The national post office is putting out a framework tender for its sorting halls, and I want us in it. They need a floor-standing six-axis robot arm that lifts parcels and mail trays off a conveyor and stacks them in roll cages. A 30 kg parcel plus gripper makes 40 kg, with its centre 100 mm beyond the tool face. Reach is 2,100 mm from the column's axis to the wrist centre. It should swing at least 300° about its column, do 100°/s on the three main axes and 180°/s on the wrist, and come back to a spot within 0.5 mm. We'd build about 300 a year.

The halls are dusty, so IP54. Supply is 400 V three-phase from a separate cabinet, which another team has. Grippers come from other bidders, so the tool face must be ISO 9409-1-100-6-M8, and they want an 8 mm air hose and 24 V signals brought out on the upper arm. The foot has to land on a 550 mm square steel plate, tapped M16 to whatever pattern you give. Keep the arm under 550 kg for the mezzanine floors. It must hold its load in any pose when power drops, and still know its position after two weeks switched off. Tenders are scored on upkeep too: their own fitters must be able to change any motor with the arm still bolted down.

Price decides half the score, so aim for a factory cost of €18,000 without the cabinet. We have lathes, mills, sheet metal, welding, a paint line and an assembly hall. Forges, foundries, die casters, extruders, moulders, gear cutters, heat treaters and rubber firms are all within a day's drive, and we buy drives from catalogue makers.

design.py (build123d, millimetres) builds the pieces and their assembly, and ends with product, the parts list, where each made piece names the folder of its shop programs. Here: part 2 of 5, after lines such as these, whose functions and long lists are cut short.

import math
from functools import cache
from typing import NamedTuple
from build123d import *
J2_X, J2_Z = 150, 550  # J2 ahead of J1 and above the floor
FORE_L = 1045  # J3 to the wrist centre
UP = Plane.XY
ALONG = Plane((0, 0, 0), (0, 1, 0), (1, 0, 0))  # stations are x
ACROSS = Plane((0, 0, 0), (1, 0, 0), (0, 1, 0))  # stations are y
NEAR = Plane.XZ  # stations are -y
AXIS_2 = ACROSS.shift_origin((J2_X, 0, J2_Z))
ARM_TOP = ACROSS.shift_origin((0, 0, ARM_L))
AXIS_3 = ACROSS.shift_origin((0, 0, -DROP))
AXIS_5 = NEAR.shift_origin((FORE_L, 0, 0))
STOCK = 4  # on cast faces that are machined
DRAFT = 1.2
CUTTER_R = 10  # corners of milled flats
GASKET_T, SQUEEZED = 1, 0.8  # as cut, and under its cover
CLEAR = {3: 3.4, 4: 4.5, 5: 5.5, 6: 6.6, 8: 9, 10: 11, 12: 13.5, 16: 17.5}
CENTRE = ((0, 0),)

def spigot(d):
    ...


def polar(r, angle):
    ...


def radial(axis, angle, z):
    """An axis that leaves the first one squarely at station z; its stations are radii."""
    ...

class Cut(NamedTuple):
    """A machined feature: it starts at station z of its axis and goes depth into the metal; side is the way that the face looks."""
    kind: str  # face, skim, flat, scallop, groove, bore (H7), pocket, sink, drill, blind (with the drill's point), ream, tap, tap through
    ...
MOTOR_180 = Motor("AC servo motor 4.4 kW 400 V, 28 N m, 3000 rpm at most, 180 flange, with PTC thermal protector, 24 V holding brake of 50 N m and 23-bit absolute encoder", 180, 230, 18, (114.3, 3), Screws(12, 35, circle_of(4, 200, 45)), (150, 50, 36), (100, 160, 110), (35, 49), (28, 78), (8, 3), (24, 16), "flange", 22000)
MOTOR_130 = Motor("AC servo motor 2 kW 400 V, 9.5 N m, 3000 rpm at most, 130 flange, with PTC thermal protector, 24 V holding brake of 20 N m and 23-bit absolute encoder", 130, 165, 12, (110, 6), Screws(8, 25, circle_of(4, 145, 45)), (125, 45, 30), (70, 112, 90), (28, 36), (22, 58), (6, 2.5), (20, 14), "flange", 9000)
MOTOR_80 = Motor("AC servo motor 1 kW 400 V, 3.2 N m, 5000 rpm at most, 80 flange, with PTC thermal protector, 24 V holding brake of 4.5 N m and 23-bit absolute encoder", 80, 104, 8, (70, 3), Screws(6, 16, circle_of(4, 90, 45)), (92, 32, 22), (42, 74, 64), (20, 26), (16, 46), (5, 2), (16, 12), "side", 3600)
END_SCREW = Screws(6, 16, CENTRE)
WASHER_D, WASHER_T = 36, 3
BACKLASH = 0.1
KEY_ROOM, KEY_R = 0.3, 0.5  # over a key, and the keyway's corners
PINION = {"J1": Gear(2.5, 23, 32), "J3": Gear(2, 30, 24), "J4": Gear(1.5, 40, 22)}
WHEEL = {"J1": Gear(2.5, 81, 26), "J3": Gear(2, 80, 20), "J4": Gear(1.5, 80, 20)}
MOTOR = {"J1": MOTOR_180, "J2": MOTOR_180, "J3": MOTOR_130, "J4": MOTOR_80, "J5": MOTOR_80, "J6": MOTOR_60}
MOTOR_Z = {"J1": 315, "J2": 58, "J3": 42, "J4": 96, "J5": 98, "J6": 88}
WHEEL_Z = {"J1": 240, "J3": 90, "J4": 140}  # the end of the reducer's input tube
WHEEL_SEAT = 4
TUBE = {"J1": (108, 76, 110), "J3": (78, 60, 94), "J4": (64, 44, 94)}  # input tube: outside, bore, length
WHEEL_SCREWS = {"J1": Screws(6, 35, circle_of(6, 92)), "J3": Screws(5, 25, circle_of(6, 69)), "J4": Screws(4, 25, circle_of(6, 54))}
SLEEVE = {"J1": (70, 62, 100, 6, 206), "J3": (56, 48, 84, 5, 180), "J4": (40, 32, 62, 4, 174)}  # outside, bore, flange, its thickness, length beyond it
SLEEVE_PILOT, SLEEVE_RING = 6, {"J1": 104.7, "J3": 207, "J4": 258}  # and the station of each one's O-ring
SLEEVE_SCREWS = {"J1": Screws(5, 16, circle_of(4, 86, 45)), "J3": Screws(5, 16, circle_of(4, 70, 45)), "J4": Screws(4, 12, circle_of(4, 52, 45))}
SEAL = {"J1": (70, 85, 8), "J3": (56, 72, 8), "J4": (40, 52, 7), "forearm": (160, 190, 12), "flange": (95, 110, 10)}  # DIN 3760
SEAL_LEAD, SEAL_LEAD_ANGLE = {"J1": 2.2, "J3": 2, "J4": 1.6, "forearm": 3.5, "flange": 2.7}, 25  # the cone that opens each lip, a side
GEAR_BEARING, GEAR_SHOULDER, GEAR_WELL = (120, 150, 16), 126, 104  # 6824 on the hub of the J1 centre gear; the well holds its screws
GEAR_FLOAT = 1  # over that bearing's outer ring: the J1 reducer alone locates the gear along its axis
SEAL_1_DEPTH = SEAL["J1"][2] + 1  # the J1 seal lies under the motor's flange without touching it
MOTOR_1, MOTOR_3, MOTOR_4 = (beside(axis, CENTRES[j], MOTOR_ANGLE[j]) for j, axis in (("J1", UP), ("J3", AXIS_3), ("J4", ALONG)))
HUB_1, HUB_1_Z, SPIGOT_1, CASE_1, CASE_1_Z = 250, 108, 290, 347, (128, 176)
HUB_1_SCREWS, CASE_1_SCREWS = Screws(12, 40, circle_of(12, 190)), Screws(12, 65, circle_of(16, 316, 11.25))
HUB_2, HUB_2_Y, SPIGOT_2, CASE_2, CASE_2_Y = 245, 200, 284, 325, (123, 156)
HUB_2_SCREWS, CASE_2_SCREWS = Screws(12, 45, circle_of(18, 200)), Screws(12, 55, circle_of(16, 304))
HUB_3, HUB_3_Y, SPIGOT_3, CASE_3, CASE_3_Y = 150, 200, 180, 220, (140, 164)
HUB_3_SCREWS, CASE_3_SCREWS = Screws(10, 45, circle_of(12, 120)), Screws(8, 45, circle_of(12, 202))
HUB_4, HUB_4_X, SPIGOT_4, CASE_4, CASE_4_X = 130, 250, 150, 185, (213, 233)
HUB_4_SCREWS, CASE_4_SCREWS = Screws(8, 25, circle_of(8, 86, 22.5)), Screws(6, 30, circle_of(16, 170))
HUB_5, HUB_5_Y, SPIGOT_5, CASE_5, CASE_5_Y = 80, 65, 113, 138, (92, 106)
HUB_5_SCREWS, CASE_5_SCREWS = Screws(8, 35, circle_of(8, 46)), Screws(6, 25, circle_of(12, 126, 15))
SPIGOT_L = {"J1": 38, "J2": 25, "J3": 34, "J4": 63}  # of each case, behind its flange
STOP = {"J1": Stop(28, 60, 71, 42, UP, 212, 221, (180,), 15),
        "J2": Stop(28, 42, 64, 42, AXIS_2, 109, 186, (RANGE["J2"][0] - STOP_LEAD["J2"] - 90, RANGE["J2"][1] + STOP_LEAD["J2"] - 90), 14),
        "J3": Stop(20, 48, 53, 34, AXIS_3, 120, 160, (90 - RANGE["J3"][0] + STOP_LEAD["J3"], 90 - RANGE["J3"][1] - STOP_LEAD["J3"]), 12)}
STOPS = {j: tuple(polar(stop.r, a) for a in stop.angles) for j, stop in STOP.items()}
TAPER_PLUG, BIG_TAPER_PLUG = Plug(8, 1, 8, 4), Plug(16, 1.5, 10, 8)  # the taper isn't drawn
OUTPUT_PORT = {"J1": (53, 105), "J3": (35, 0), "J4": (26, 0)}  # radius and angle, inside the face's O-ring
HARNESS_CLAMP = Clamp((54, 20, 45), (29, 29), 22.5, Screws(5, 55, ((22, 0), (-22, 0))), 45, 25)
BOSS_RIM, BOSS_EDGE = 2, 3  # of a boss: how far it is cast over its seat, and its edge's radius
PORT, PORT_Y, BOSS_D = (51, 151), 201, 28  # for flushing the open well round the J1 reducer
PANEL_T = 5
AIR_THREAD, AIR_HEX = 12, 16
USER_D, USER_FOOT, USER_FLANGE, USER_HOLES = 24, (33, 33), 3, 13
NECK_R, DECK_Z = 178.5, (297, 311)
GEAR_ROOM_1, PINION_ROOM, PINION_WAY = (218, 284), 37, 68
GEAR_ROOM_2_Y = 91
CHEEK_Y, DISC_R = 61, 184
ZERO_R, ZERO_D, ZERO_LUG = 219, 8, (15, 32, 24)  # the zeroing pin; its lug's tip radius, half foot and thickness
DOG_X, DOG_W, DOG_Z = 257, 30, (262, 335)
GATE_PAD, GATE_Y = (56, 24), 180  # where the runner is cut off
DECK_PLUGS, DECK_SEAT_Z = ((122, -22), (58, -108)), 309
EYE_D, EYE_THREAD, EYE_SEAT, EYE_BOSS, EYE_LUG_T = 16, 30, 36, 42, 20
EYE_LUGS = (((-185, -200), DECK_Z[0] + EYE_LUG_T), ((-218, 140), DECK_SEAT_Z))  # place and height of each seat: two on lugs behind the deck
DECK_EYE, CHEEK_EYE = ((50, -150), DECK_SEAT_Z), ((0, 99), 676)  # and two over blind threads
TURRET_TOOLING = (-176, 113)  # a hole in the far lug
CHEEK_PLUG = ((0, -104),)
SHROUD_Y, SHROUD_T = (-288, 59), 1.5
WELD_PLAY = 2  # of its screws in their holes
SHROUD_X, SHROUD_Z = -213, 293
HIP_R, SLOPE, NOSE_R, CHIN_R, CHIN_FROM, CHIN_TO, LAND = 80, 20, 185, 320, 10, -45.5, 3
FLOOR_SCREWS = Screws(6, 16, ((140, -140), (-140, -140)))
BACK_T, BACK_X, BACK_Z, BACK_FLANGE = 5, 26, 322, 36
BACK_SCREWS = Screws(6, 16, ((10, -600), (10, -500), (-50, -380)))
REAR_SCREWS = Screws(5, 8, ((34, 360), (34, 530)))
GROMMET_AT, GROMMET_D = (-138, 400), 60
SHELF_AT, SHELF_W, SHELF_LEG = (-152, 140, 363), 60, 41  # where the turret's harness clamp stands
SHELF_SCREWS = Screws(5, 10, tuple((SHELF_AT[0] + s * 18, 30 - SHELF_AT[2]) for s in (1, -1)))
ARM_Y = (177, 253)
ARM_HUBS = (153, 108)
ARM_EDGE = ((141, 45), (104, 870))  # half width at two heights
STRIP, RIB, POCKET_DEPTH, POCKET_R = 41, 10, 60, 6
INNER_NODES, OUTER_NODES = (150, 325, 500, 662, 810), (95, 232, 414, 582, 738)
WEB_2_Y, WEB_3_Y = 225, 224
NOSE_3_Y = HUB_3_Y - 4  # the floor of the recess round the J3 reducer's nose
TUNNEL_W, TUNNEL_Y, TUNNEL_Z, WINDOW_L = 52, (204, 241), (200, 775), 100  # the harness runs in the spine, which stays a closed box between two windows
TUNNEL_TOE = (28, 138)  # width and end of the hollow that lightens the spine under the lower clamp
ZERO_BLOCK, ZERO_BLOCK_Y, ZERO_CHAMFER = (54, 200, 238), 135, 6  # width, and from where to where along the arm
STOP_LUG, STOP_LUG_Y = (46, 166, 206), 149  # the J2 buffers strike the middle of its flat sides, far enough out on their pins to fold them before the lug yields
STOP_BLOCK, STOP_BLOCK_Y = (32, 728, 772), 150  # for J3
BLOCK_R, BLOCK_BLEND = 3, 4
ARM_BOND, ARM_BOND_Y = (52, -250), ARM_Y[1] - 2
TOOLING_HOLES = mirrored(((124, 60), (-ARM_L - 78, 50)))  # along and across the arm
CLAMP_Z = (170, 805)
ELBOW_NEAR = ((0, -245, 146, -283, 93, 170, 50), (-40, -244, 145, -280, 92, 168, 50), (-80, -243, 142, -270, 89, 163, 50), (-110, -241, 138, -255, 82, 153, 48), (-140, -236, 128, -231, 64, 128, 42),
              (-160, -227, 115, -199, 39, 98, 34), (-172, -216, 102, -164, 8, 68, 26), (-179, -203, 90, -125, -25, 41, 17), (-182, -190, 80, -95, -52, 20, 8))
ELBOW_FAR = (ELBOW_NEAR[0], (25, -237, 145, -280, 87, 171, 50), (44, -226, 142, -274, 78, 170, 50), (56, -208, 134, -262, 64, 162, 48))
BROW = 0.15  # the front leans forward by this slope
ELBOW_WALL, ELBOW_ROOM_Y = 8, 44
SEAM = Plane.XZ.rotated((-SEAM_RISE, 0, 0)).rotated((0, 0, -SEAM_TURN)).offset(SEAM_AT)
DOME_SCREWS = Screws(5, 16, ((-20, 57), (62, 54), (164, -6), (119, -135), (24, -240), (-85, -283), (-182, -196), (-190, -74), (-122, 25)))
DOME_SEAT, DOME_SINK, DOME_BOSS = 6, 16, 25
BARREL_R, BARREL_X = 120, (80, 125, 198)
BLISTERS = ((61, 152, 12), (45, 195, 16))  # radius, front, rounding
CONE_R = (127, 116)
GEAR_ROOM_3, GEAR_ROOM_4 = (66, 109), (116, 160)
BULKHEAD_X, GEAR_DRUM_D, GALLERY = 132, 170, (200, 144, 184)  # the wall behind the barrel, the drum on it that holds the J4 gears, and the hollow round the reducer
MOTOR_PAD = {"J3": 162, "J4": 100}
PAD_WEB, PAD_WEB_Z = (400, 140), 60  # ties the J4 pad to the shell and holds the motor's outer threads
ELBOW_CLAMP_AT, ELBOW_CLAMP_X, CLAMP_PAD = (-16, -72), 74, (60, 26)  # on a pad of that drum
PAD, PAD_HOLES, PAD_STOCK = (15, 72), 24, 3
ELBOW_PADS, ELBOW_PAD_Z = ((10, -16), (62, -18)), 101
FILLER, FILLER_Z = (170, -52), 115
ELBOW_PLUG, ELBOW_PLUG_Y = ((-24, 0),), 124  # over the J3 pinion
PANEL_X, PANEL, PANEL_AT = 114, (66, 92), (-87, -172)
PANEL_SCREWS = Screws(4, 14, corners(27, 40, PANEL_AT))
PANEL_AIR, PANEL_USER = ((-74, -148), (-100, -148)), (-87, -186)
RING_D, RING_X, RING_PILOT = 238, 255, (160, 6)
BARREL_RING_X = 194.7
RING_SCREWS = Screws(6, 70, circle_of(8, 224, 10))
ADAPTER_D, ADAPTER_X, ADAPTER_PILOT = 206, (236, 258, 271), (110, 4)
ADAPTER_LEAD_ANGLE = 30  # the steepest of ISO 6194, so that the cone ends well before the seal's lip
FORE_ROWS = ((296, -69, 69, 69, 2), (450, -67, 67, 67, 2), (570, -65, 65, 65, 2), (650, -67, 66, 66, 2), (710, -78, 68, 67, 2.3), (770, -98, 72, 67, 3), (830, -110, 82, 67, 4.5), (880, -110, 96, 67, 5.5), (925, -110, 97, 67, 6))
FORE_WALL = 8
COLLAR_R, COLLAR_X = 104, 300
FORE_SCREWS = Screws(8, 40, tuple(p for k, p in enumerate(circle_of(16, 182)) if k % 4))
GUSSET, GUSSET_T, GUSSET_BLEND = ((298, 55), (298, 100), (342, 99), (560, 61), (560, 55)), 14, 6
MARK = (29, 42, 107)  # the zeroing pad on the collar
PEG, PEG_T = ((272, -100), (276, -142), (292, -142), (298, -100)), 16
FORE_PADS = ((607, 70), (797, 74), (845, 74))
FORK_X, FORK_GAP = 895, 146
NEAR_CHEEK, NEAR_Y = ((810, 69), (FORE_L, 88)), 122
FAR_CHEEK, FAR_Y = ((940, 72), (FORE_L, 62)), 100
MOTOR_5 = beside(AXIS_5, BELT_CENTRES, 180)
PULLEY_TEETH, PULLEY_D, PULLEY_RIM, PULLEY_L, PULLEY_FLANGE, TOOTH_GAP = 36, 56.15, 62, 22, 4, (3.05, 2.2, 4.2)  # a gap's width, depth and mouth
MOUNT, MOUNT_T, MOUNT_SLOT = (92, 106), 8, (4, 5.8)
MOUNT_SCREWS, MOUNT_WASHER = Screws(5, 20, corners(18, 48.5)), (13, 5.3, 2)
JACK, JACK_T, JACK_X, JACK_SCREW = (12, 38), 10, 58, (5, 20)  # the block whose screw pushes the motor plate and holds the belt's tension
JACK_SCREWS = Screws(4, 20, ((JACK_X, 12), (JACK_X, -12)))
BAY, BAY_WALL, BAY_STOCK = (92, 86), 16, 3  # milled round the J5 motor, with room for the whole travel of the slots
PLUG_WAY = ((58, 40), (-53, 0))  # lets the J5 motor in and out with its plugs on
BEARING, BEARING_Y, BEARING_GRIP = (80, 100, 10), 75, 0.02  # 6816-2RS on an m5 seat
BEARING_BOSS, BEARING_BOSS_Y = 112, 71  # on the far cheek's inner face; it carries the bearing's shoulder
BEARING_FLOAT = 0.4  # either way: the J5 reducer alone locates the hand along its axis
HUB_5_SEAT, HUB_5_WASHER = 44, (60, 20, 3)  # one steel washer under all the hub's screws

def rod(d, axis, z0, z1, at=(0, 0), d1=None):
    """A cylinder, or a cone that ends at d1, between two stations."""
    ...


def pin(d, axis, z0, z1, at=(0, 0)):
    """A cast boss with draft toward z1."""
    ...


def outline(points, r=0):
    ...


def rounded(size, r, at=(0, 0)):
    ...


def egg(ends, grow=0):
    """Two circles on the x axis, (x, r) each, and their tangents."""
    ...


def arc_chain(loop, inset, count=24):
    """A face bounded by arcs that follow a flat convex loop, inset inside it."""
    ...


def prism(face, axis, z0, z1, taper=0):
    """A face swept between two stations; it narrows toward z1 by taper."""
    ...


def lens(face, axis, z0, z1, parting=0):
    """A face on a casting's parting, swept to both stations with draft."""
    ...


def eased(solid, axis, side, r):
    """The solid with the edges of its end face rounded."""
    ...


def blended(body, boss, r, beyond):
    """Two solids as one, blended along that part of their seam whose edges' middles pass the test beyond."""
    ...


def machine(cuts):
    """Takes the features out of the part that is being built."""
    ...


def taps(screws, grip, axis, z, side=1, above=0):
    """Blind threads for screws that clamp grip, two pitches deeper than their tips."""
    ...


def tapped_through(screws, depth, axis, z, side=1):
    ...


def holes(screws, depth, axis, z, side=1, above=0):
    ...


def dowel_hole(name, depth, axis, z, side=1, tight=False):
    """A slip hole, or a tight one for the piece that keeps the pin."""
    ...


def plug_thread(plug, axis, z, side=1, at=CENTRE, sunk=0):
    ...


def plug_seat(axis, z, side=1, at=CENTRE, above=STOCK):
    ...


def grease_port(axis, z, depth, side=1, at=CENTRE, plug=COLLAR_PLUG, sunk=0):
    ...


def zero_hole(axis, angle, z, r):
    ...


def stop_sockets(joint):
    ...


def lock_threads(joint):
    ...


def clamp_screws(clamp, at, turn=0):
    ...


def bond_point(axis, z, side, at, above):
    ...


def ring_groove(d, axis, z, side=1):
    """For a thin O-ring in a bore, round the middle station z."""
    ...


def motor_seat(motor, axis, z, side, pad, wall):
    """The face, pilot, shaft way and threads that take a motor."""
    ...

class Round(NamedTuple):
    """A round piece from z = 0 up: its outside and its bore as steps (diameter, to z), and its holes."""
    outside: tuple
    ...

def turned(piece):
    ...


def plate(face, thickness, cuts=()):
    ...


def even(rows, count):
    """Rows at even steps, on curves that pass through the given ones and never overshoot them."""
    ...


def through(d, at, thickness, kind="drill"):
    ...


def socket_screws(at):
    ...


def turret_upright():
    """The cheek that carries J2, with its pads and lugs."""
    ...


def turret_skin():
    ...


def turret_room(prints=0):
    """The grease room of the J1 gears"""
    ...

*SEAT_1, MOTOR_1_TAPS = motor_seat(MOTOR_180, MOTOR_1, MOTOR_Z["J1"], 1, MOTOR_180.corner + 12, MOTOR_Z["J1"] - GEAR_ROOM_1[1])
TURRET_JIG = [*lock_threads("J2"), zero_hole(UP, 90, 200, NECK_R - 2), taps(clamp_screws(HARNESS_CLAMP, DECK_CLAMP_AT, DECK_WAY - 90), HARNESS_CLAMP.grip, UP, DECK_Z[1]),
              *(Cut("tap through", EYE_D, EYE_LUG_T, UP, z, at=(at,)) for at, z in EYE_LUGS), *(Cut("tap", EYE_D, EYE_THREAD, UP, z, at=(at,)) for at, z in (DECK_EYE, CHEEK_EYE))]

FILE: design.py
TURRET_CUTS = [
    Cut("face", 2 * NECK_R + 2, 0, UP, CASE_1_Z[1], -1, above=STOCK, inner=SPIGOT_1 - 12),
    Cut("bore", SPIGOT_1, SPIGOT_L["J1"] + 2, UP, CASE_1_Z[1], -1, inner=SPIGOT_1 - 12),
    taps(CASE_1_SCREWS, CASE_1_Z[1] - CASE_1_Z[0], UP, CASE_1_Z[1], -1),
    Cut("bore", GEAR_BEARING[1], GEAR_BEARING[2] + GEAR_FLOAT, UP, GEAR_ROOM_1[1], -1, above=2),
    Cut("pocket", GEAR_BEARING[1] - 8, 1, UP, GEAR_ROOM_1[1] + GEAR_BEARING[2] + GEAR_FLOAT, -1),
    Cut("sink", 24, 0, UP, SHROUD_Z + SHROUD_T, -1, FLOOR_SCREWS.at, STOCK),
    tapped_through(FLOOR_SCREWS, MOTOR_Z["J1"] - SHROUD_Z, UP, SHROUD_Z + SHROUD_T, -1),
    *SEAT_1,
    MOTOR_1_TAPS._replace(at=tuple(p for p in MOTOR_1_TAPS.at if p[0] > 0)),  # blind over the grease room
    MOTOR_1_TAPS._replace(kind="tap through", depth=MOTOR_Z["J1"] - DECK_Z[0], at=tuple(p for p in MOTOR_1_TAPS.at if p[0] < 0)),
    Cut("bore", SEAL["J1"][1], SEAL_1_DEPTH, UP, MOTOR_Z["J1"]),
    Cut("pocket", SLEEVE["J1"][0] + 4, MOTOR_Z["J1"] - GEAR_ROOM_1[1], UP, MOTOR_Z["J1"]),
    plug_seat(UP, DECK_SEAT_Z, at=DECK_PLUGS),
    *grease_port(UP, DECK_SEAT_Z, DECK_SEAT_Z - GEAR_ROOM_1[1], at=DECK_PLUGS),
    *(Cut("sink", EYE_SEAT, 0, UP, z, at=(at,), above=STOCK) for at, z in (*EYE_LUGS, DECK_EYE, CHEEK_EYE)),
    Cut("drill", 8, EYE_LUG_T + BOSS_RIM, UP, DECK_SEAT_Z - EYE_LUG_T, -1, (TURRET_TOOLING,)),
    Cut("face", CASE_2 + 12, 0, AXIS_2, CASE_2_Y[0], above=STOCK, inner=SPIGOT_2 - 12),
    Cut("bore", SPIGOT_2, SPIGOT_L["J2"] + 2, AXIS_2, CASE_2_Y[0], inner=SPIGOT_2 - 12),
    taps(CASE_2_SCREWS, CASE_2_Y[1] - CASE_2_Y[0], AXIS_2, CASE_2_Y[0]),
    Cut("face", STOP["J2"].buffer + 2, 0, AXIS_2, STOP["J2"].z, at=STOPS["J2"], above=CASE_2_Y[0] + STOCK - STOP["J2"].z),
    *stop_sockets("J2"),
    Cut("skim", (GATE_PAD[0] + 10, GATE_PAD[1] + 10), 0, ACROSS, GATE_Y, at=((0, -DECK_Z[0]),), above=STOCK),
    *motor_seat(MOTOR_180, AXIS_2, MOTOR_Z["J2"], -1, MOTOR_180.corner + 8, GEAR_ROOM_2_Y - MOTOR_Z["J2"]),
    *grease_port(AXIS_2, MOTOR_Z["J2"], GEAR_ROOM_2_Y - MOTOR_Z["J2"], -1, CHEEK_PLUG),
    Cut("sink", 26, 0, ACROSS, MOTOR_Z["J2"], -1, BACK_SCREWS.at, STOCK),
    taps(BACK_SCREWS, BACK_T, ACROSS, MOTOR_Z["J2"], -1),
    Cut("ream", ZERO_D, ZERO_LUG[2], AXIS_2, CHEEK_Y, -1, ((0, -ZERO_R),)),
]


@cache
def turret_casting():
    with BuildPart() as part:
        add([turret_skin(), turret_upright()])
        add(turret_room(), mode=Mode.SUBTRACT)
    return part.part


def make_turret():
    with BuildPart() as part:
        add(turret_casting())
        machine(TURRET_CUTS + TURRET_JIG)
    return part.part


def shroud_arcs():
    """Centre, radius and the two angles of the hip, the nose and the chin, seen from the near side."""
    nose, crest = Vector(J2_X, J2_Z), Vector(*polar(1, 90 + SLOPE))
    hip_x = SHROUD_X + HIP_R
    hip = Vector(hip_x, J2_Z + (NOSE_R - HIP_R - (hip_x - J2_X) * crest.X) / crest.Y)
    chin = nose - Vector(*polar(CHIN_R - NOSE_R, CHIN_FROM)) + Vector(*polar(LAND, CHIN_FROM - 90))
    return (hip, HIP_R, 180, 90 + SLOPE), (nose, NOSE_R, 90 + SLOPE, CHIN_FROM), (chin, CHIN_R, CHIN_FROM, CHIN_TO)


def shroud_line(inset):
    """The shroud's outline from its lower rear corner over the top to its chin."""
    edges, last = [], Vector(SHROUD_X + inset, SHROUD_Z)
    for centre, r, a0, a1 in shroud_arcs():
        start, mid, end = (centre + Vector(*polar(r - inset, a)) for a in (a0, (a0 + a1) / 2, a1))
        edges += [Edge.make_line(last, start), Edge.make_three_point_arc(start, mid, end)]
        last = end
    fall = (centre.Y + polar(r, CHIN_TO)[1] - SHROUD_Z) / math.cos(math.radians(CHIN_TO))
    return [*edges, Edge.make_line(last, last + Vector(*polar(fall, CHIN_TO - 90)))]


def shroud_face(inset):
    edges = shroud_line(inset)
    first, last = edges[0] @ 0, edges[-1] @ 1
    return Face(Wire([*edges, Edge.make_line(last, first)]))


DOG_NOTCH = (DOG_W / 2 + 2, 56)  # beside the dog; along the chin


def make_shroud_wrap():
    outer, inner = shroud_line(0), shroud_line(SHROUD_T)
    band = Face(Wire([*outer, *inner, Edge.make_line(outer[0] @ 0, inner[0] @ 0), Edge.make_line(outer[-1] @ 1, inner[-1] @ 1)]))
    chin = shroud_arcs()[2][0]
    notch = outline([tuple(chin)[:2], *(tuple(chin + Vector(*polar(2 * CHIN_R, a)))[:2] for a in (CHIN_TO + math.degrees(DOG_NOTCH[1] / CHIN_R), CHIN_TO - 5))])
    with BuildPart() as part:
        add(prism(band, NEAR, -SHROUD_Y[1], -SHROUD_Y[0] - SHROUD_T))
        add(prism(notch, NEAR, -SHROUD_Y[1], DOG_NOTCH[0]), mode=Mode.SUBTRACT)
        machine([Cut("drill", REAR_SCREWS.d + WELD_PLAY, SHROUD_T, ALONG, SHROUD_X, -1, REAR_SCREWS.at)])
    return part.part


def make_shroud_side():
    return plate(shroud_face(0), SHROUD_T)


def make_shroud_floor():
    x0, x1, y0, y1 = SHROUD_X + SHROUD_T, (shroud_line(SHROUD_T)[-1] @ 1).X - 1, SHROUD_Y[0] + SHROUD_T, SHROUD_Y[1]
    r = NECK_R + 2.5
    with BuildPart() as part:
        add(plate(outline(((x0, y0), (x1, y0), (x1, -DOG_NOTCH[0]), (0, -DOG_NOTCH[0]), (0, 0), (-r, 0), (-r, y1), (x0, y1))), SHROUD_T))
        machine([through(2 * r, CENTRE, SHROUD_T), through(FLOOR_SCREWS.d + WELD_PLAY, FLOOR_SCREWS.at, SHROUD_T)])
    return part.part


BACK_FLANGE_Z = (REAR_SCREWS.at[0][1] - 20, REAR_SCREWS.at[1][1] + 20)
BACK_HEEL = SHROUD_X + SHROUD_T + 2 * BACK_T  # where the bend leaves the flat


@cache
def shroud_back_face():
    with BuildSketch() as sketch:
        add(shroud_face(SHROUD_T + 1))
        add(outline(((BACK_HEEL, BACK_Z), (BACK_X, BACK_Z), (BACK_X, 800), (BACK_HEEL, 800))), mode=Mode.INTERSECT)
        with Locations(GROMMET_AT):
            Circle(GROMMET_D / 2, mode=Mode.SUBTRACT)
        with Locations(*((x, -v) for x, v in BACK_SCREWS.at)):
            Circle(CLEAR[6] / 2, mode=Mode.SUBTRACT)
    return sketch.face()


BACK_TAPS = [tapped_through(REAR_SCREWS, BACK_T, ALONG, SHROUD_X + SHROUD_T, -1), tapped_through(SHELF_SCREWS, BACK_T, ACROSS, MOTOR_Z["J2"])]


def make_shroud_back():
    y, wall = MOTOR_Z["J2"], SHROUD_X + SHROUD_T
    with BuildPart() as part:
        add(prism(shroud_back_face(), NEAR, -y, BACK_T - y))
        with BuildSketch(Plane.XY.offset(BACK_FLANGE_Z[0])):
            with BuildLine():
                RadiusArc((BACK_HEEL, y), (wall, y - 2 * BACK_T), -2 * BACK_T)
                Polyline((wall, y - 2 * BACK_T), (wall, y - BACK_FLANGE), (wall + BACK_T, y - BACK_FLANGE), (wall + BACK_T, y - 2 * BACK_T))
                RadiusArc((wall + BACK_T, y - 2 * BACK_T), (BACK_HEEL, y - BACK_T), BACK_T)
                Line((BACK_HEEL, y - BACK_T), (BACK_HEEL, y))
            make_face()
        extrude(amount=BACK_FLANGE_Z[1] - BACK_FLANGE_Z[0], dir=(0, 0, 1))
        machine(BACK_TAPS)
    return part.part


SHELF_END = SHELF_AT[1] + HARNESS_CLAMP.size[1] / 2 + 4
SHELF_CLAMP = HARNESS_CLAMP._replace(screws=HARNESS_CLAMP.screws._replace(length=HARNESS_CLAMP.grip + BACK_T))
SHELF_TAPS = [tapped_through(clamp_screws(SHELF_CLAMP, SHELF_AT), BACK_T, UP, SHELF_AT[2])]


def make_clamp_bracket():
    (x, _, top), wall, t = SHELF_AT, MOTOR_Z["J2"], BACK_T
    with BuildPart() as part:
        with BuildSketch(ALONG.offset(x)):
            with BuildLine():
                RadiusArc((wall, top - 2 * t), (wall + 2 * t, top), 2 * t)
                Polyline((wall + 2 * t, top), (SHELF_END, top), (SHELF_END, top - t), (wall + 2 * t, top - t))
                RadiusArc((wall + 2 * t, top - t), (wall + t, top - 2 * t), -t)
                Polyline((wall + t, top - 2 * t), (wall + t, top - SHELF_LEG), (wall, top - SHELF_LEG), (wall, top - 2 * t))
            make_face()
        extrude(amount=SHELF_W / 2, both=True)
        machine([holes(SHELF_SCREWS, t, ACROSS, wall + t), *SHELF_TAPS])
    return part.part


# ================================================================ lower arm
def arm_half(z):
    (w0, z0), (w1, z1) = ARM_EDGE
    return w0 + (w1 - w0) * (z - z0) / (z1 - z0)


def arm_pockets():
    """Triangles between the zigzag ribs, in two mirrored rows."""
    nodes = sorted([(STRIP - RIB / 2, z) for z in INNER_NODES] + [(arm_half(z) - RIB / 2 - 1, z) for z in OUTER_NODES], key=lambda p: p[1])
    for side in (1, -1):
        for three in zip(nodes, nodes[1:], nodes[2:]):
            a, b, c = (Vector(side * x, z) for x, z in three)
            sides = (b - c).length, (c - a).length, (a - b).length
            middle = (a * sides[0] + b * sides[1] + c * sides[2]) / sum(sides)
            inradius = (b - a).cross(c - a).length / sum(sides)
            shrunk = lambda by: [tuple(middle + (p - middle) * (1 - by / inradius))[:2] for p in (a, b, c)]
            pocket = prism(outline(shrunk(RIB / 2), POCKET_R + 1), NEAR, -ARM_Y[0], -ARM_Y[0] - POCKET_DEPTH, 1.5)
            yield eased(pocket, ACROSS, 1, 4)


def arm_block(size, y):
    """A block on the arm's plain strip, blended into it."""
    (width, low, high), front = size, ARM_Y[0]
    face = lambda grow: rounded((width + 2 * grow, high - low + 2 * grow), BLOCK_R + grow, (0, (low + high) / 2))
    return blended(prism(face(BLOCK_BLEND + 2), NEAR, -front - 2, -front), prism(face(0), NEAR, -front - 1, -y, DRAFT), BLOCK_BLEND, lambda p: True)


@cache
def arm_skin():
    front, back = ARM_Y
    (w0, z0), (w1, z1) = ARM_EDGE
    with BuildPart() as part:
        add(arm_block(ZERO_BLOCK, ZERO_BLOCK_Y))
        for side in (1, -1):
            x, y = side * ZERO_BLOCK[0] / 2, ZERO_BLOCK_Y
            add(prism(outline(((x - side * ZERO_CHAMFER, y), (x, y), (x, y + ZERO_CHAMFER))), UP, *ZERO_BLOCK[1:]), mode=Mode.SUBTRACT)
        add([arm_block(STOP_LUG, STOP_LUG_Y), arm_block(STOP_BLOCK, STOP_BLOCK_Y)])
        add([pin(2 * ARM_HUBS[0], ACROSS, back, front), pin(2 * ARM_HUBS[1], ARM_TOP, back, front)])
        add(prism(outline(((w0, z0), (w1, z1), (-w1, z1), (-w0, z0))), NEAR, -back, -front, DRAFT))
        add(list(arm_pockets()), mode=Mode.SUBTRACT)
        add(eased(pin(SPIGOT_3 + 2 * STOCK + 1, ARM_TOP, front - 1, NOSE_3_Y), ACROSS, 1, 3), mode=Mode.SUBTRACT)
        add(eased(pin(HUB_2 - 2 * STOCK, ACROSS, front - 1, HUB_2_Y - STOCK), ACROSS, 1, 3), mode=Mode.SUBTRACT)
    return part.part


@cache
def arm_room(prints=0):
    """The harness tunnel with its windows, and the wells for the screw heads, on the far side"""
    back = ARM_Y[1] + prints
    with BuildPart() as part:
        (floor, roof), (low, high) = TUNNEL_Y, TUNNEL_Z
        add(prism(rounded((TUNNEL_W, roof - floor), 10, (0, (floor + roof) / 2)), UP, low + WINDOW_L / 2, high - WINDOW_L / 2))
        add(prism(rounded((TUNNEL_TOE[0], roof - floor - 4), 10, (0, (floor + roof) / 2)), UP, low + WINDOW_L / 2, TUNNEL_TOE[1]))
        for z in (low + WINDOW_L / 2, high - WINDOW_L / 2):
            add(eased(prism(rounded((TUNNEL_W + 4 + prints / 20, WINDOW_L + prints / 20), 20, (0, z)), NEAR, -back, 1 - floor, math.degrees(math.atan(1 / 40))), ACROSS, -1, 8))
        for d, axis, floor in ((HUB_2 - 5, ACROSS, WEB_2_Y), (HUB_3 + 4, ARM_TOP, WEB_3_Y)):
            add(eased(rod(d + prints / 20, axis, back, floor + STOCK, d1=d - (ARM_Y[1] - floor - STOCK) / 20), ACROSS, -1, 4))
    return part.part

ARM_CUTS = [
    Cut("bore", HUB_2, HUB_2_Y - ARM_Y[0], ACROSS, ARM_Y[0], -1),
    holes(HUB_2_SCREWS, WEB_2_Y - HUB_2_Y + STOCK, ACROSS, HUB_2_Y, -1),
    dowel_hole("J2", WEB_2_Y - HUB_2_Y + STOCK + 1, ACROSS, HUB_2_Y, -1),
    Cut("ream", ZERO_D, 20, ACROSS, ZERO_BLOCK_Y, -1, ((0, -ZERO_R),)),
    Cut("bore", HUB_3, HUB_3_Y - NOSE_3_Y, ARM_TOP, NOSE_3_Y, -1),
    Cut("bore", SLEEVE["J3"][0], WEB_3_Y - HUB_3_Y + STOCK, ARM_TOP, HUB_3_Y, -1),
    holes(HUB_3_SCREWS, WEB_3_Y - HUB_3_Y + STOCK, ARM_TOP, HUB_3_Y, -1),
    ring_groove(SLEEVE["J3"][0], ARM_TOP, SLEEVE_RING["J3"], -1),
    dowel_hole("J3", WEB_3_Y - HUB_3_Y + 1, ARM_TOP, HUB_3_Y, -1),
    Cut("sink", 26, 0, ACROSS, WEB_2_Y, at=HUB_2_SCREWS.at + CENTRE, above=STOCK),
    *grease_port(ACROSS, WEB_2_Y, WEB_2_Y - HUB_2_Y),
    Cut("face", HUB_3 - 8, 0, ARM_TOP, WEB_3_Y, above=STOCK),
    taps(SLEEVE_SCREWS["J3"], SLEEVE["J3"][3], ARM_TOP, WEB_3_Y),
    *grease_port(ARM_TOP, WEB_3_Y, WEB_3_Y - HUB_3_Y, at=(polar(*OUTPUT_PORT["J3"]),), plug=TAPER_PLUG, sunk=1),
    *(taps(clamp_screws(HARNESS_CLAMP, (0, -z)), HARNESS_CLAMP.grip, ACROSS, ARM_Y[1]) for z in CLAMP_Z),
    *bond_point(ACROSS, ARM_BOND_Y, 1, ARM_BOND, ARM_Y[1] - ARM_BOND_Y),
    zero_hole(ARM_TOP, -90, sum(ARM_Y) / 2, ARM_HUBS[1] - 1),
]


ARM_JIG = Cut("drill", 8, ARM_Y[1] - ARM_Y[0], ACROSS, ARM_Y[1], at=tuple((x, v) for v, x in TOOLING_HOLES))


def make_lower_arm():
    with BuildPart() as part:
        add(arm_skin())
        add(arm_room(), mode=Mode.SUBTRACT)
        machine([ARM_JIG, *ARM_CUTS])
    return part.part


# ================================================================ elbow
def elbow_section(y, x0, x1, z0, z1, rear, front):
    """A rounded outline at y: long curves at the rear, tight ones at the front, which leans forward."""
    h = z1 - z0
    lean = lambda x, z: Vector(x + BROW * z, y, z)
    flat = lambda x, z: Vector(x, y, z)
    turns = ((lean(x1, z1 - front), lean(x1, z1), lean(x1 - front, z1)), (flat(x0 + 1.2 * rear, z1), flat(x0, z1), flat(x0, z1 - 0.55 * h)),
             (flat(x0, z0 + 0.4 * h), flat(x0, z0), flat(x0 + 0.9 * rear, z0)), (lean(x1 - 1.6 * front, z0), lean(x1, z0), lean(x1, z0 + 1.6 * front)))
    edges = []
    for (a, corner, b), (following, _, _) in zip(turns, turns[1:] + turns[:1]):
        edges += [Edge.make_bezier(a, a + (corner - a) * 0.55, b + (corner - b) * 0.55, b), Edge.make_line(b, following)]
    return Wire(edges)


@cache
def elbow_shell(wall=0):
    """The rounded body of the elbow, or with a wall the room inside it."""
    _, x0, x1, z0, z1, _, _ = ELBOW_NEAR[0]
    halves = []
    for rows, count in ((ELBOW_NEAR, 16), (ELBOW_FAR, 6)):
        end = rows[-1][0]
        fy = 1 if not wall else ELBOW_ROOM_Y / end if end > 0 else (end + wall) / end
        fx, fz = 1 - 2 * wall / (x1 - x0), 1 - 2 * wall / (z1 - z0)
        xs, zs = (lambda x: (x0 + x1) / 2 + (x - (x0 + x1) / 2) * fx), (lambda z: (z0 + z1) / 2 + (z - (z0 + z1) / 2) * fz)
        halves.append(Solid.make_loft([elbow_section(y * fy, xs(a), xs(b), zs(c), zs(d), rear * fx, front * fz) for y, a, b, c, d, rear, front in even(rows, count)]))
    return halves[0].fuse(halves[1])


def past(plane, side, offset=0):
    return prism(rounded((1200, 1200), 1), plane, offset, side * 600)


def on_seam(shape):
    """A shape of the elbow, seen with the seam as its floor."""
    return shape.moved(SEAM.location.inverse())


@cache
def elbow_skin():
    rear, root, front = BARREL_X
    with BuildPart() as part:
        add(elbow_shell())
        with BuildSketch(Plane.XZ):
            with BuildLine():
                FilletPolyline((rear - 20, 72), (root, BARREL_R + 3), (front + STOCK, BARREL_R), radius=25)
                Polyline((front + STOCK, BARREL_R), (front + STOCK, 0), (rear - 20, 0), (rear - 20, 72))
            make_face()
        revolve(axis=Axis.X)
        for r, x, edge in BLISTERS:
            add([eased(rod(2 * r, MOTOR_4, rear - 10, x - 1), ALONG, 1, edge), rod(2 * (r - edge), MOTOR_4, x - 1, x + 1, d1=8)])
        add([rod(2 * CONE_R[0], AXIS_3, 0, CASE_3_Y[0] + STOCK, d1=2 * CONE_R[1]), rod(2 * CONE_R[0], AXIS_3, 0, -70, d1=2 * CONE_R[0] - 70)])
        add([eased(pin(MOTOR_130.corner + 10, MOTOR_3, 30, GEAR_ROOM_3[0] + 2), AXIS_3, 1, 5), eased(pin(2 * PINION_ROOM + 20, MOTOR_3, 30, ELBOW_PLUG_Y + BOSS_RIM), AXIS_3, 1, 8)])
        stop = STOP["J3"]
        lug = egg(((CONE_R[1] - 20, 26), (stop.r, stop.d / 2 + stop.wall)))
        add([prism(lug.rotate(Axis.Z, a), AXIS_3, 0, stop.z + STOCK, DRAFT) for a in stop.angles])
        (x, y), r = FILLER, BOSS_D / 2
        skirt = prism(outline(((x - r, y), (x + r, y), (x + r + 1, -20), (x - r - 1, -20))), UP, FILLER_Z - 16, FILLER_Z + STOCK)
        boss = rod(BOSS_D, UP, FILLER_Z - 22, FILLER_Z + STOCK, FILLER).fuse(skirt) & prism(rounded((2 * BOSS_D, 2 * FILLER_Z + 6), 1, (x, 0)), ACROSS, 0, y - BOSS_D, DRAFT)
        add(eased(boss.solid(), UP, 1, BOSS_EDGE))
        add([lens(rounded((PAD[0] + 1, 28), 2, (x, 14 - ELBOW_PAD_Z - PAD_STOCK)), ACROSS, y - PAD[1] / 2, y + PAD[1] / 2) for x, y in ELBOW_PADS])
        add(prism(rounded((50, PANEL[1] + 9), 5, (PANEL_X + STOCK + 1 - 25, -PANEL_AT[1])), ACROSS, 0, PANEL_AT[0] - PANEL[0] / 2 - 2, DRAFT))
    return part.part


@cache
def elbow_room():
    """The room for the J3 and J4 motors, less their pads and the bosses of the dome's screws"""
    wall, drum = BULKHEAD_X, MOTOR_Z["J4"] + 2
    with BuildPart() as part:
        add([elbow_shell(ELBOW_WALL), rod(MOTOR_80.corner + 5, MOTOR_4, BARREL_X[0] - 2, drum)])
        add([prism(rounded((400, 260), 1, (0, 20)), ALONG, wall, wall + 40), prism(rounded(PAD_WEB, 1, (0, PAD_WEB_Z)), ALONG, drum, wall + 1), rod(GEAR_DRUM_D, ALONG, drum, wall + 1)], mode=Mode.SUBTRACT)
        add([rod(MOTOR_PAD["J4"] - 1, MOTOR_4, wall + 1, MOTOR_Z["J4"] - STOCK), prism(rounded(CLAMP_PAD, 5, ELBOW_CLAMP_AT), ALONG, drum + 10, ELBOW_CLAMP_X),
             pin(MOTOR_PAD["J3"] - 1, MOTOR_3, ELBOW_ROOM_Y + 2, MOTOR_Z["J3"] - STOCK)], mode=Mode.SUBTRACT)
        add([rod(DOME_BOSS, SEAM, -22, 45, at) for at in DOME_SCREWS.at], mode=Mode.SUBTRACT)
        add(prism(rounded((PANEL[0] + 12, PANEL[1] + 14), 12, PANEL_AT), ALONG, PANEL_X - 18, PANEL_X + 40), mode=Mode.SUBTRACT)
    return part.part.solids().sort_by(SortBy.VOLUME)[-1]


def motor_way():
    """Keeps the dome's bosses out of the J4 motor's way"""
    return rod(MOTOR_PAD["J4"] + 3, MOTOR_4, MOTOR_Z["J4"] - sum(MOTOR_80.lengths) - 4, MOTOR_Z["J4"] - STOCK - 2)


@cache
def gear_room(joint, prints=0):
    """The grease room of the J3 or J4 gears"""
    axis, motor, (floor, roof), mouth, end = (AXIS_3, MOTOR_3, GEAR_ROOM_3, SPIGOT_3, CASE_3_Y[0]) if joint == "J3" else (ALONG, MOTOR_4, GEAR_ROOM_4, RING_PILOT[0], BARREL_X[2])
    with BuildPart() as part:
        add(eased(rod(mouth - 2 * STOCK, axis, floor, end + STOCK + 1 + prints), axis, -1, 4))
        add(eased(rod(2 * PINION_ROOM - 2, motor, floor, roof), axis, 1, 4))
        if joint == "J3":
            add(rod(20, motor, floor, roof + 4))
        else:
            add(eased(eased(rod(GALLERY[0], axis, *GALLERY[1:]), axis, 1, 6), axis, -1, 6))
    return part.part


def pad_threads(places, z):
    return Cut("tap", 6, 9, UP, z, at=tuple((x, y + s * PAD_HOLES) for x, y in places for s in (1, -1)))


*SEAT_4, MOTOR_4_TAPS = motor_seat(MOTOR_80, MOTOR_4, MOTOR_Z["J4"], -1, MOTOR_PAD["J4"], GEAR_ROOM_4[0] - MOTOR_Z["J4"])
ELBOW_JIG = [MOTOR_4_TAPS, *lock_threads("J3"), zero_hole(AXIS_3, -90, 128, CONE_R[1] + 1), taps(clamp_screws(HARNESS_CLAMP, ELBOW_CLAMP_AT), HARNESS_CLAMP.grip, ALONG, ELBOW_CLAMP_X, -1)]
ELBOW_CUTS = [
    Cut("face", 2 * CONE_R[1] + 4, 0, AXIS_3, CASE_3_Y[0], above=STOCK, inner=SPIGOT_3 - 12),
    Cut("bore", SPIGOT_3, SPIGOT_L["J3"] + 2, AXIS_3, CASE_3_Y[0], inner=SPIGOT_3 - 12),
    taps(CASE_3_SCREWS, CASE_3_Y[1] - CASE_3_Y[0], AXIS_3, CASE_3_Y[0]),
    Cut("bore", *SEAL["J3"][1:], AXIS_3, GEAR_ROOM_3[0]),
    Cut("pocket", SLEEVE["J3"][0] + 2, GEAR_ROOM_3[0] - MOTOR_Z["J3"] + STOCK, AXIS_3, GEAR_ROOM_3[0]),
    Cut("face", 46, 0, AXIS_3, STOP["J3"].z, at=STOPS["J3"], above=STOCK + 2),
    *stop_sockets("J3"),
    plug_seat(MOTOR_3, ELBOW_PLUG_Y, at=ELBOW_PLUG),
    *grease_port(MOTOR_3, ELBOW_PLUG_Y, ELBOW_PLUG_Y - GEAR_ROOM_3[1], at=ELBOW_PLUG),
    *motor_seat(MOTOR_130, MOTOR_3, MOTOR_Z["J3"], -1, MOTOR_PAD["J3"], GEAR_ROOM_3[0] - MOTOR_Z["J3"]),
    Cut("face", 2 * BARREL_R + 4, 0, ALONG, BARREL_X[2], above=STOCK, inner=RING_PILOT[0] - 12),
    Cut("bore", RING_PILOT[0], BARREL_X[2] - GALLERY[2] + 2, ALONG, BARREL_X[2], inner=RING_PILOT[0] - 12),
    ring_groove(RING_PILOT[0], ALONG, BARREL_RING_X),
    taps(RING_SCREWS, RING_X - BARREL_X[2], ALONG, BARREL_X[2]),
    Cut("bore", *SEAL["J4"][1:], ALONG, GEAR_ROOM_4[0]),
    Cut("pocket", SLEEVE["J4"][0] + 2, GEAR_ROOM_4[0] - MOTOR_Z["J4"] + STOCK, ALONG, GEAR_ROOM_4[0]),
    Cut("flat", (PANEL[0] + 8, PANEL[1] + 10), 0, ALONG, PANEL_X, at=(PANEL_AT,), above=22),
    Cut("drill", 16, 45, ALONG, PANEL_X, at=PANEL_AIR),
    Cut("drill", USER_D + 1, 45, ALONG, PANEL_X, at=(PANEL_USER,)),
    taps(PANEL_SCREWS, PANEL_T, ALONG, PANEL_X),
    *SEAT_4,
    Cut("skim", (PAD[0] + 12, PAD[1] + 12), 0, UP, ELBOW_PAD_Z, at=ELBOW_PADS, above=PAD_STOCK),
    pad_threads(ELBOW_PADS, ELBOW_PAD_Z),
    plug_seat(UP, FILLER_Z, at=(FILLER,)),
    *grease_port(UP, FILLER_Z, 34, at=(FILLER,)),
    taps(DOME_SCREWS, DOME_SEAT, SEAM, 0),
]
DOME_CUTS = [Cut("sink", DOME_SINK, 0, UP, DOME_SEAT, at=DOME_SCREWS.at, above=60), holes(DOME_SCREWS, DOME_SEAT, UP, 0, -1)]


def make_elbow_housing():
    with BuildPart() as part:
        add(elbow_skin())
        add([elbow_room(), motor_way(), gear_room("J3"), gear_room("J4")], mode=Mode.SUBTRACT)
        add(past(SEAM, 1), mode=Mode.SUBTRACT)
        machine(ELBOW_CUTS + ELBOW_JIG)
    return part.part


def make_elbow_dome():
    with BuildPart() as part:
        add(on_seam(elbow_shell()))
        add(on_seam(elbow_room()), mode=Mode.SUBTRACT)
        add(past(UP, -1), mode=Mode.SUBTRACT)
        machine(DOME_CUTS)
    return part.part


DOME_GASKET_W = 7


def make_dome_gasket():
    rim = on_seam(elbow_shell()).cut(past(UP, -1)).faces().sort_by(Axis.Z)[0].outer_wire()
    with BuildPart() as part:
        with BuildSketch():
            for inset, mode in ((0.3, Mode.ADD), (DOME_GASKET_W, Mode.SUBTRACT)):
                add(arc_chain(rim, inset), mode=mode)
            with Locations(*DOME_SCREWS.at):
                Circle(DOME_BOSS / 2 - 1)
            add(arc_chain(rim, 0.3), mode=Mode.INTERSECT)
        extrude(amount=GASKET_T, dir=(0, 0, 1))
        machine([through(CLEAR[5], DOME_SCREWS.at, GASKET_T)])
    return part.part


ELBOW_PANEL_CUTS = [through(CLEAR[4], PANEL_SCREWS.at, PANEL_T), through(AIR_THREAD, PANEL_AIR, PANEL_T, "tap through"), through(USER_D + 0.5, [PANEL_USER], PANEL_T),
                    tapped_through(socket_screws(PANEL_USER), PANEL_T, UP, PANEL_T)]


def make_elbow_panel():
    return plate(rounded(PANEL, 7, PANEL_AT), PANEL_T, ELBOW_PANEL_CUTS)


def make_panel_gasket():
    return plate(rounded(PANEL, 7, PANEL_AT), GASKET_T, [through(CLEAR[4], PANEL_SCREWS.at, GASKET_T), through(AIR_THREAD + 2, PANEL_AIR, GASKET_T), through(USER_D + 1, [PANEL_USER], GASKET_T),
                                                        through(CLEAR[3], socket_screws(PANEL_USER).at, GASKET_T)])


RING_0, ADAPTER_0 = BARREL_X[2] - RING_PILOT[1], ADAPTER_X[0]
ADAPTER_END, HUB_4_SEAT = ADAPTER_X[2] + ADAPTER_PILOT[1], 262
J4_RING = Round(((spigot(RING_PILOT[0]), RING_PILOT[1]), (RING_D, RING_X - RING_0)),
                ((SPIGOT_4, CASE_4_X[0] - RING_0), (CASE_4 + 1, RING_X - SEAL["forearm"][2] - RING_0), (SEAL["forearm"][1], RING_X - RING_0)),
                (holes(RING_SCREWS, RING_X - BARREL_X[2], UP, RING_X - RING_0), tapped_through(CASE_4_SCREWS, CASE_4_X[0] - RING_0, UP, CASE_4_X[0] - RING_0), zero_hole(UP, 0, 36, RING_D / 2)))
OUTLET_4_X = sum(ADAPTER_X[1:]) / 2
OUTLET_4 = radial(UP, OUTPUT_PORT["J4"][1], OUTLET_4_X - ADAPTER_0)
ADAPTER_PORT = (Cut("blind", 6.8, ADAPTER_D / 2 - OUTPUT_PORT["J4"][0] + 1, OUTLET_4, ADAPTER_D / 2), plug_thread(TAPER_PLUG, OUTLET_4, ADAPTER_D / 2, sunk=1),
                Cut("drill", 4, OUTLET_4_X - HUB_4_X, UP, HUB_4_X - ADAPTER_0, -1, (polar(*OUTPUT_PORT["J4"]),)))
J4_ADAPTER = Round(((SEAL["forearm"][0], ADAPTER_X[1] - ADAPTER_0), (ADAPTER_D, ADAPTER_X[2] - ADAPTER_0), (spigot(ADAPTER_PILOT[0]), ADAPTER_END - ADAPTER_0)),
                   ((HUB_4, HUB_4_X - ADAPTER_0), (SLEEVE["J4"][0], ADAPTER_END - ADAPTER_0)),
                   (Cut("sink", 15, ADAPTER_END - HUB_4_SEAT, UP, ADAPTER_END - ADAPTER_0, at=HUB_4_SCREWS.at), holes(HUB_4_SCREWS, HUB_4_SEAT - HUB_4_X, UP, HUB_4_SEAT - ADAPTER_0),
                    tapped_through(FORE_SCREWS, ADAPTER_X[2] - ADAPTER_X[1], UP, ADAPTER_X[2] - ADAPTER_0), taps(SLEEVE_SCREWS["J4"], SLEEVE["J4"][3], UP, ADAPTER_END - ADAPTER_0),
                    ring_groove(SLEEVE["J4"][0], UP, SLEEVE_RING["J4"] - ADAPTER_0), dowel_hole("J4", ADAPTER_END - HUB_4_X + 1, UP, ADAPTER_END - ADAPTER_0), dowel_hole("Forearm", ADAPTER_X[2] - ADAPTER_X[1] + 1, UP, ADAPTER_X[2] - ADAPTER_0),
                    *ADAPTER_PORT), (-1, SEAL_LEAD["forearm"]), ADAPTER_LEAD_ANGLE)


def make_j4_ring():
    return turned(J4_RING)


def make_j4_adapter():
    return turned(J4_ADAPTER)


# ================================================================ gears and sleeves
def toothed(gear):
    """Teeth of 20 degrees, the first on +x; each involute flank is drawn as an arc"""
    m, z = gear.module, gear.teeth
    pitch, pressure = m * z / 2, math.radians(20)
    base, tip, root = pitch * math.cos(pressure), pitch + m, pitch - 1.25 * m
    involute = lambda r: math.sqrt(max(r * r / base ** 2 - 1, 0)) - math.acos(min(base / r, 1))
    half = lambda r: math.degrees((math.pi * m / 2 - BACKLASH) / (2 * pitch) + involute(pitch) - involute(r))
    low = max(base, root)
    edges = []
    for k in range(z):
        at = lambda r, s, k=k: polar(r, 360 * k / z + s * half(r))
        for s in (-1, 1):
            edges.append(Edge.make_three_point_arc(at(low, s), at((low + tip) / 2, s), at(tip, s)))
            if low > root:
                edges.append(Edge.make_line(at(root, s), at(low, s)))
        edges += [Edge.make_line(at(tip, -1), at(tip, 1)), Edge.make_line(at(root, 1), at(root, -1, k + 1))]
    return Face(Wire(edges))


def keyway(motor, z0, z1, room=KEY_ROOM):
    width, height = motor.key
    reach = motor.shaft[0] / 2 + height + room
    return prism(rounded((reach, width), KEY_R, (reach / 2, 0)), UP, z0, z1)


def hobbed(gear, blank):
    with BuildPart() as part:
        add(prism(toothed(gear), UP, 0, gear.width))
        (tip, _), *hub = blank.outside
        if hub:
            add(rod(hub[0][0] + 2, UP, gear.width, hub[-1][1]))
        add(turned(Round(((tip + 0.1, gear.width), *hub), blank.bore)), mode=Mode.INTERSECT)
        machine(blank.cuts)
    return part.part


def pinion_blank(joint):
    gear = PINION[joint]
    return Round(((gear.module * (gear.teeth + 2), gear.width),), ((MOTOR[joint].shaft[0], gear.width),))


def pinion(joint):
    with BuildPart() as part:
        add(hobbed(PINION[joint], pinion_blank(joint)))
        add(keyway(MOTOR[joint], 0, PINION[joint].width), mode=Mode.SUBTRACT)
    return part.part


def wheel_blank(joint):
    gear, (tube, bore, _) = WHEEL[joint], TUBE[joint]
    outside, inside = ((gear.module * (gear.teeth + 2), gear.width),), ((tube, WHEEL_SEAT), (bore, gear.width))
    if joint == "J1":  # its hub runs in a bearing in the turret's deck; the reducers of J3 and J4 carry their input on two bearings of their own
        shoulder = GEAR_ROOM_1[1] - WHEEL_Z[joint] + WHEEL_SEAT
        outside += ((GEAR_SHOULDER, shoulder), (GEAR_BEARING[0] + BEARING_GRIP, shoulder + GEAR_BEARING[2]))
        inside += ((GEAR_WELL, shoulder + GEAR_BEARING[2]),)
    return Round(outside, inside, (holes(WHEEL_SCREWS[joint], gear.width - WHEEL_SEAT, UP, gear.width),))


def wheel(joint):
    return hobbed(WHEEL[joint], wheel_blank(joint))


def make_j1_pinion():
    return pinion("J1")


def make_j3_pinion():
    return pinion("J3")


def make_j4_pinion():
    return pinion("J4")


def make_j1_centre_gear():
    return wheel("J1")


def make_j3_centre_gear():
    return wheel("J3")


def make_j4_centre_gear():
    return wheel("J4")


def sleeve(joint):
    """The flange lies toward z = 0; on J1 a pilot stands before it."""
    d, bore, flange, thick, length = SLEEVE[joint]
    pilot = SLEEVE_PILOT * (joint == "J1")
    steps = ((spigot(d), pilot), (flange, pilot + thick), (spigot(d), pilot + thick + length))[not pilot:]
    cuts = [holes(SLEEVE_SCREWS[joint], thick, UP, pilot, -1)]
    if joint == "J3":  # the way to the grease plug
        cuts.append(Cut("drill", CLEAR[TAPER_PLUG.d], thick, UP, 0, -1, (polar(*OUTPUT_PORT[joint]),)))
    return Round(steps, ((bore, steps[-1][1]),), tuple(cuts), (1, SEAL_LEAD[joint]))


def make_j1_sleeve():
    return turned(sleeve("J1"))


def make_j3_sleeve():
    return turned(sleeve("J3"))


def make_j4_sleeve():
    return turned(sleeve("J4"))


def stop_pin(joint):
    stop = STOP[joint]
    return Round(((spigot(stop.d), stop.socket + stop.height),))


def make_j1_stop_pin():
    return turned(stop_pin("J1"))


def make_j2_stop_pin():
    return turned(stop_pin("J2"))


def make_j3_stop_pin():
    return turned(stop_pin("J3"))


def disc(d, hole, thickness):
    with BuildPart() as part:
        with BuildSketch():
            Circle(d / 2)
            Circle(hole / 2, mode=Mode.SUBTRACT)
        extrude(amount=thickness)
    return part.part


def make_pinion_washer():
    return disc(WASHER_D, CLEAR[END_SCREW.d], WASHER_T)


def make_pulley_flange():
    return disc(PULLEY_RIM, CLEAR[END_SCREW.d], WASHER_T)


def make_pulley():
    """Bought, with 36 HTD 5M teeth; each gap is drawn as a round with a flared mouth"""
    (width, depth, mouth), rim = TOOTH_GAP, PULLEY_D / 2
    middle = rim - depth + width / 2
    with BuildPart() as part:
        add(turned(Round(((PULLEY_RIM, PULLEY_FLANGE), (PULLEY_D, PULLEY_L)), ((MOTOR_80.shaft[0], PULLEY_L),))))
        with BuildSketch(Plane.XY.offset(PULLEY_FLANGE)):
            with BuildLine(mode=Mode.PRIVATE) as gap:
                ThreePointArc((middle, width / 2), (rim - depth, 0), (middle, -width / 2))
                Polyline((middle, -width / 2), (rim, -mouth / 2), (rim, mouth / 2), (middle, width / 2))
            add([Face(gap.wire()).rotate(Axis.Z, 360 * k / PULLEY_TEETH) for k in range(PULLEY_TEETH)])
        extrude(amount=PULLEY_L, dir=(0, 0, 1), mode=Mode.SUBTRACT)
        add(keyway(MOTOR_80, 0, PULLEY_L), mode=Mode.SUBTRACT)
    return part.part


JACK_CUTS = [through(CLEAR[4], JACK_SCREWS.at, JACK_T), Cut("tap through", JACK_SCREW[0], JACK[0], ALONG, JACK_X + JACK[0] / 2, at=((0, JACK_T / 2),))]


def make_jack_block():
    return plate(rounded(JACK, 3, (JACK_X, 0)), JACK_T, JACK_CUTS)


def make_j5_hub_washer():
    d, hole, thickness = HUB_5_WASHER
    return plate(Face(Wire.make_circle(d / 2)), thickness, [through(hole, CENTRE, thickness), through(CLEAR[HUB_5_SCREWS.d], HUB_5_SCREWS.at, thickness)])


MOUNT_CUTS = [through(MOTOR_80.pilot[0] + 0.3, CENTRE, MOUNT_T), through(MOTOR_80.screws.d, MOTOR_80.screws.at, MOUNT_T, "tap through")]


def make_motor_plate():
    """It slides in its slots to tension the belt."""
    with BuildPart() as part:
        add(plate(rounded((MOUNT[0], MOUNT[1] + 4), CUTTER_R + 4), MOUNT_T, MOUNT_CUTS))
        with BuildSketch():
            with Locations(*MOUNT_SCREWS.at):
                SlotCenterToCenter(*MOUNT_SLOT)
        extrude(amount=MOUNT_T, mode=Mode.SUBTRACT)
    return part.part


# ================================================================ forearm
def fore_section(x, y0, y1, high, n):
    """A full oval at x; n is 2 for an ellipse and 6 for a nearly square one."""
    y, wide = (y0 + y1) / 2, (y1 - y0) / 2
    k = (8 * 2 ** (-1 / n) - 4) / 3
    edges = []
    for a, b in ((1, 1), (-1, 1), (-1, -1), (1, -1)):
        points = [(x, y + a * wide * u, b * high * v) for u, v in ((1, 0), (1 - 0.02 * k, k), (k, 1), (0, 1))]
        edges.append(Edge.make_bezier(*points[::a * b]))
    return Wire(edges)


def fore_loft(wall, rows=FORE_ROWS):
    return Solid.make_loft([fore_section(x, y0 + wall, y1 - wall, high - wall, n) for x, y0, y1, high, n in even(rows, 22)])


@cache
def fore_skin():
    root = ADAPTER_X[2]
    gap = rounded((400, FORK_GAP), 22, (FORK_X + 200, 0))
    gusset = prism(outline(GUSSET), NEAR, -GUSSET_T, GUSSET_T) & prism(rounded((2 * FORE_L, GUSSET_T + 1), 1), UP, GUSSET[0][1] - 1, COLLAR_R, DRAFT)
    gusset = gusset.fillet(4, [e for e in gusset.edges() if e.center().Z > 70 and e.length > 42 and e.center().X > COLLAR_X])
    ribbed = fore_loft(0)
    for turn in (0, 90, 180, 270):
        ribbed = blended(ribbed, gusset.rotate(Axis.X, turn), GUSSET_BLEND, lambda p: p.X > COLLAR_X)
    with BuildPart() as part:
        add(ribbed)
        add(eased(rod(2 * COLLAR_R, ALONG, root - STOCK, COLLAR_X + 2), ALONG, 1, 3))
        add(rod(2 * COLLAR_R - 6, ALONG, COLLAR_X + 2, COLLAR_X + 5, d1=2 * FORE_ROWS[0][3] - 2))
        add(lens(rounded((MARK[0] + 2, 20), 2, (root + MARK[0] / 2 - 1, 10 - MARK[2])), UP, -MARK[1] / 2, MARK[1] / 2))
        add(prism(outline(PEG, 3), NEAR, -PEG_T, PEG_T) & prism(rounded((2 * FORE_L, PEG_T), 1), UP, PEG[0][1] + 1, PEG[1][1] - 1, DRAFT))
        add(eased(prism(egg(NEAR_CHEEK), NEAR, FORK_GAP / 2 - 1, NEAR_Y + STOCK), NEAR, -1, 8))
        add(eased(prism(egg(FAR_CHEEK), NEAR, 1 - FORK_GAP / 2, -FAR_Y - STOCK), NEAR, 1, 8))
        add([prism(rounded((PAD[0] + 1, PAD[1] + 1), 2, (x, 0)), UP, 50, z, DRAFT) for x, z in FORE_PADS])
        add([prism(gap, UP, 0, s * 100, -DRAFT) for s in (1, -1)], mode=Mode.SUBTRACT)
        face = rounded((2 * BEARING_BOSS, FAR_Y - BEARING_BOSS_Y), 1, (FORE_L, (FAR_Y + BEARING_BOSS_Y) / 2))
        add(rod(BEARING_BOSS, AXIS_5, 0, -FAR_Y) & lens(face, UP, -BEARING_BOSS, BEARING_BOSS))
    return part.part


NEAR_POCKET, FAR_POCKET = ((NEAR_CHEEK[0][0], 55), (FORE_L, 62)), ((FAR_CHEEK[0][0], 59), (FORE_L, 46))
CABLE_WAY = ((845, 40), (882, 40), (884, 68), (905, 83), (940, 83), (940, 98), (890, 98), (845, 58))

@cache
def fore_room(prints=0):
    """The bore of the tube, the motor's bay, the belt's and the cables' pockets"""
    root, near, far = ADAPTER_X[2], NEAR_Y + STOCK + 1 + prints, -FAR_Y - STOCK - 1 - prints
    with BuildPart() as part:
        add(fore_loft(FORE_WALL, FORE_ROWS[:-2] + ((FORK_X - 8, -110, 92, 67, 5.5),)))
        add(prism(rounded((900, 400), 1, (600, -200 - MOTOR_Z["J5"] + BAY_WALL)), UP, -100, 100), mode=Mode.SUBTRACT)
        add(rod(ADAPTER_PILOT[0] - 2 * STOCK, ALONG, root - STOCK - 1 - prints, COLLAR_X + 10))
        add(eased(prism(egg(NEAR_POCKET), NEAR, MOTOR_Z["J5"] + STOCK, near), NEAR, -1, 3))
        add(prism(rounded([size - 2 * BAY_STOCK for size in BAY], CUTTER_R), MOTOR_5, 30, NEAR_Y))
        add(prism(rounded(PLUG_WAY[0], 12, PLUG_WAY[1]), MOTOR_5, 30, NEAR_Y))
        add([rod(CASE_5 - 2, AXIS_5, CASE_5_Y[0] + STOCK, near), rod(BEARING[1] - 12, AXIS_5, near, far)])
        add(eased(prism(egg(FAR_POCKET), NEAR, 10 - FAR_Y, far), NEAR, 1, 3))
        add(prism(outline(CABLE_WAY), UP, -18, 18))
    return part.part


SNAP_Y = BEARING_Y + BEARING[2] + BEARING_FLOAT
SCALLOP_D, SCALLOP_R, SCALLOP_T = 63, 113, 6
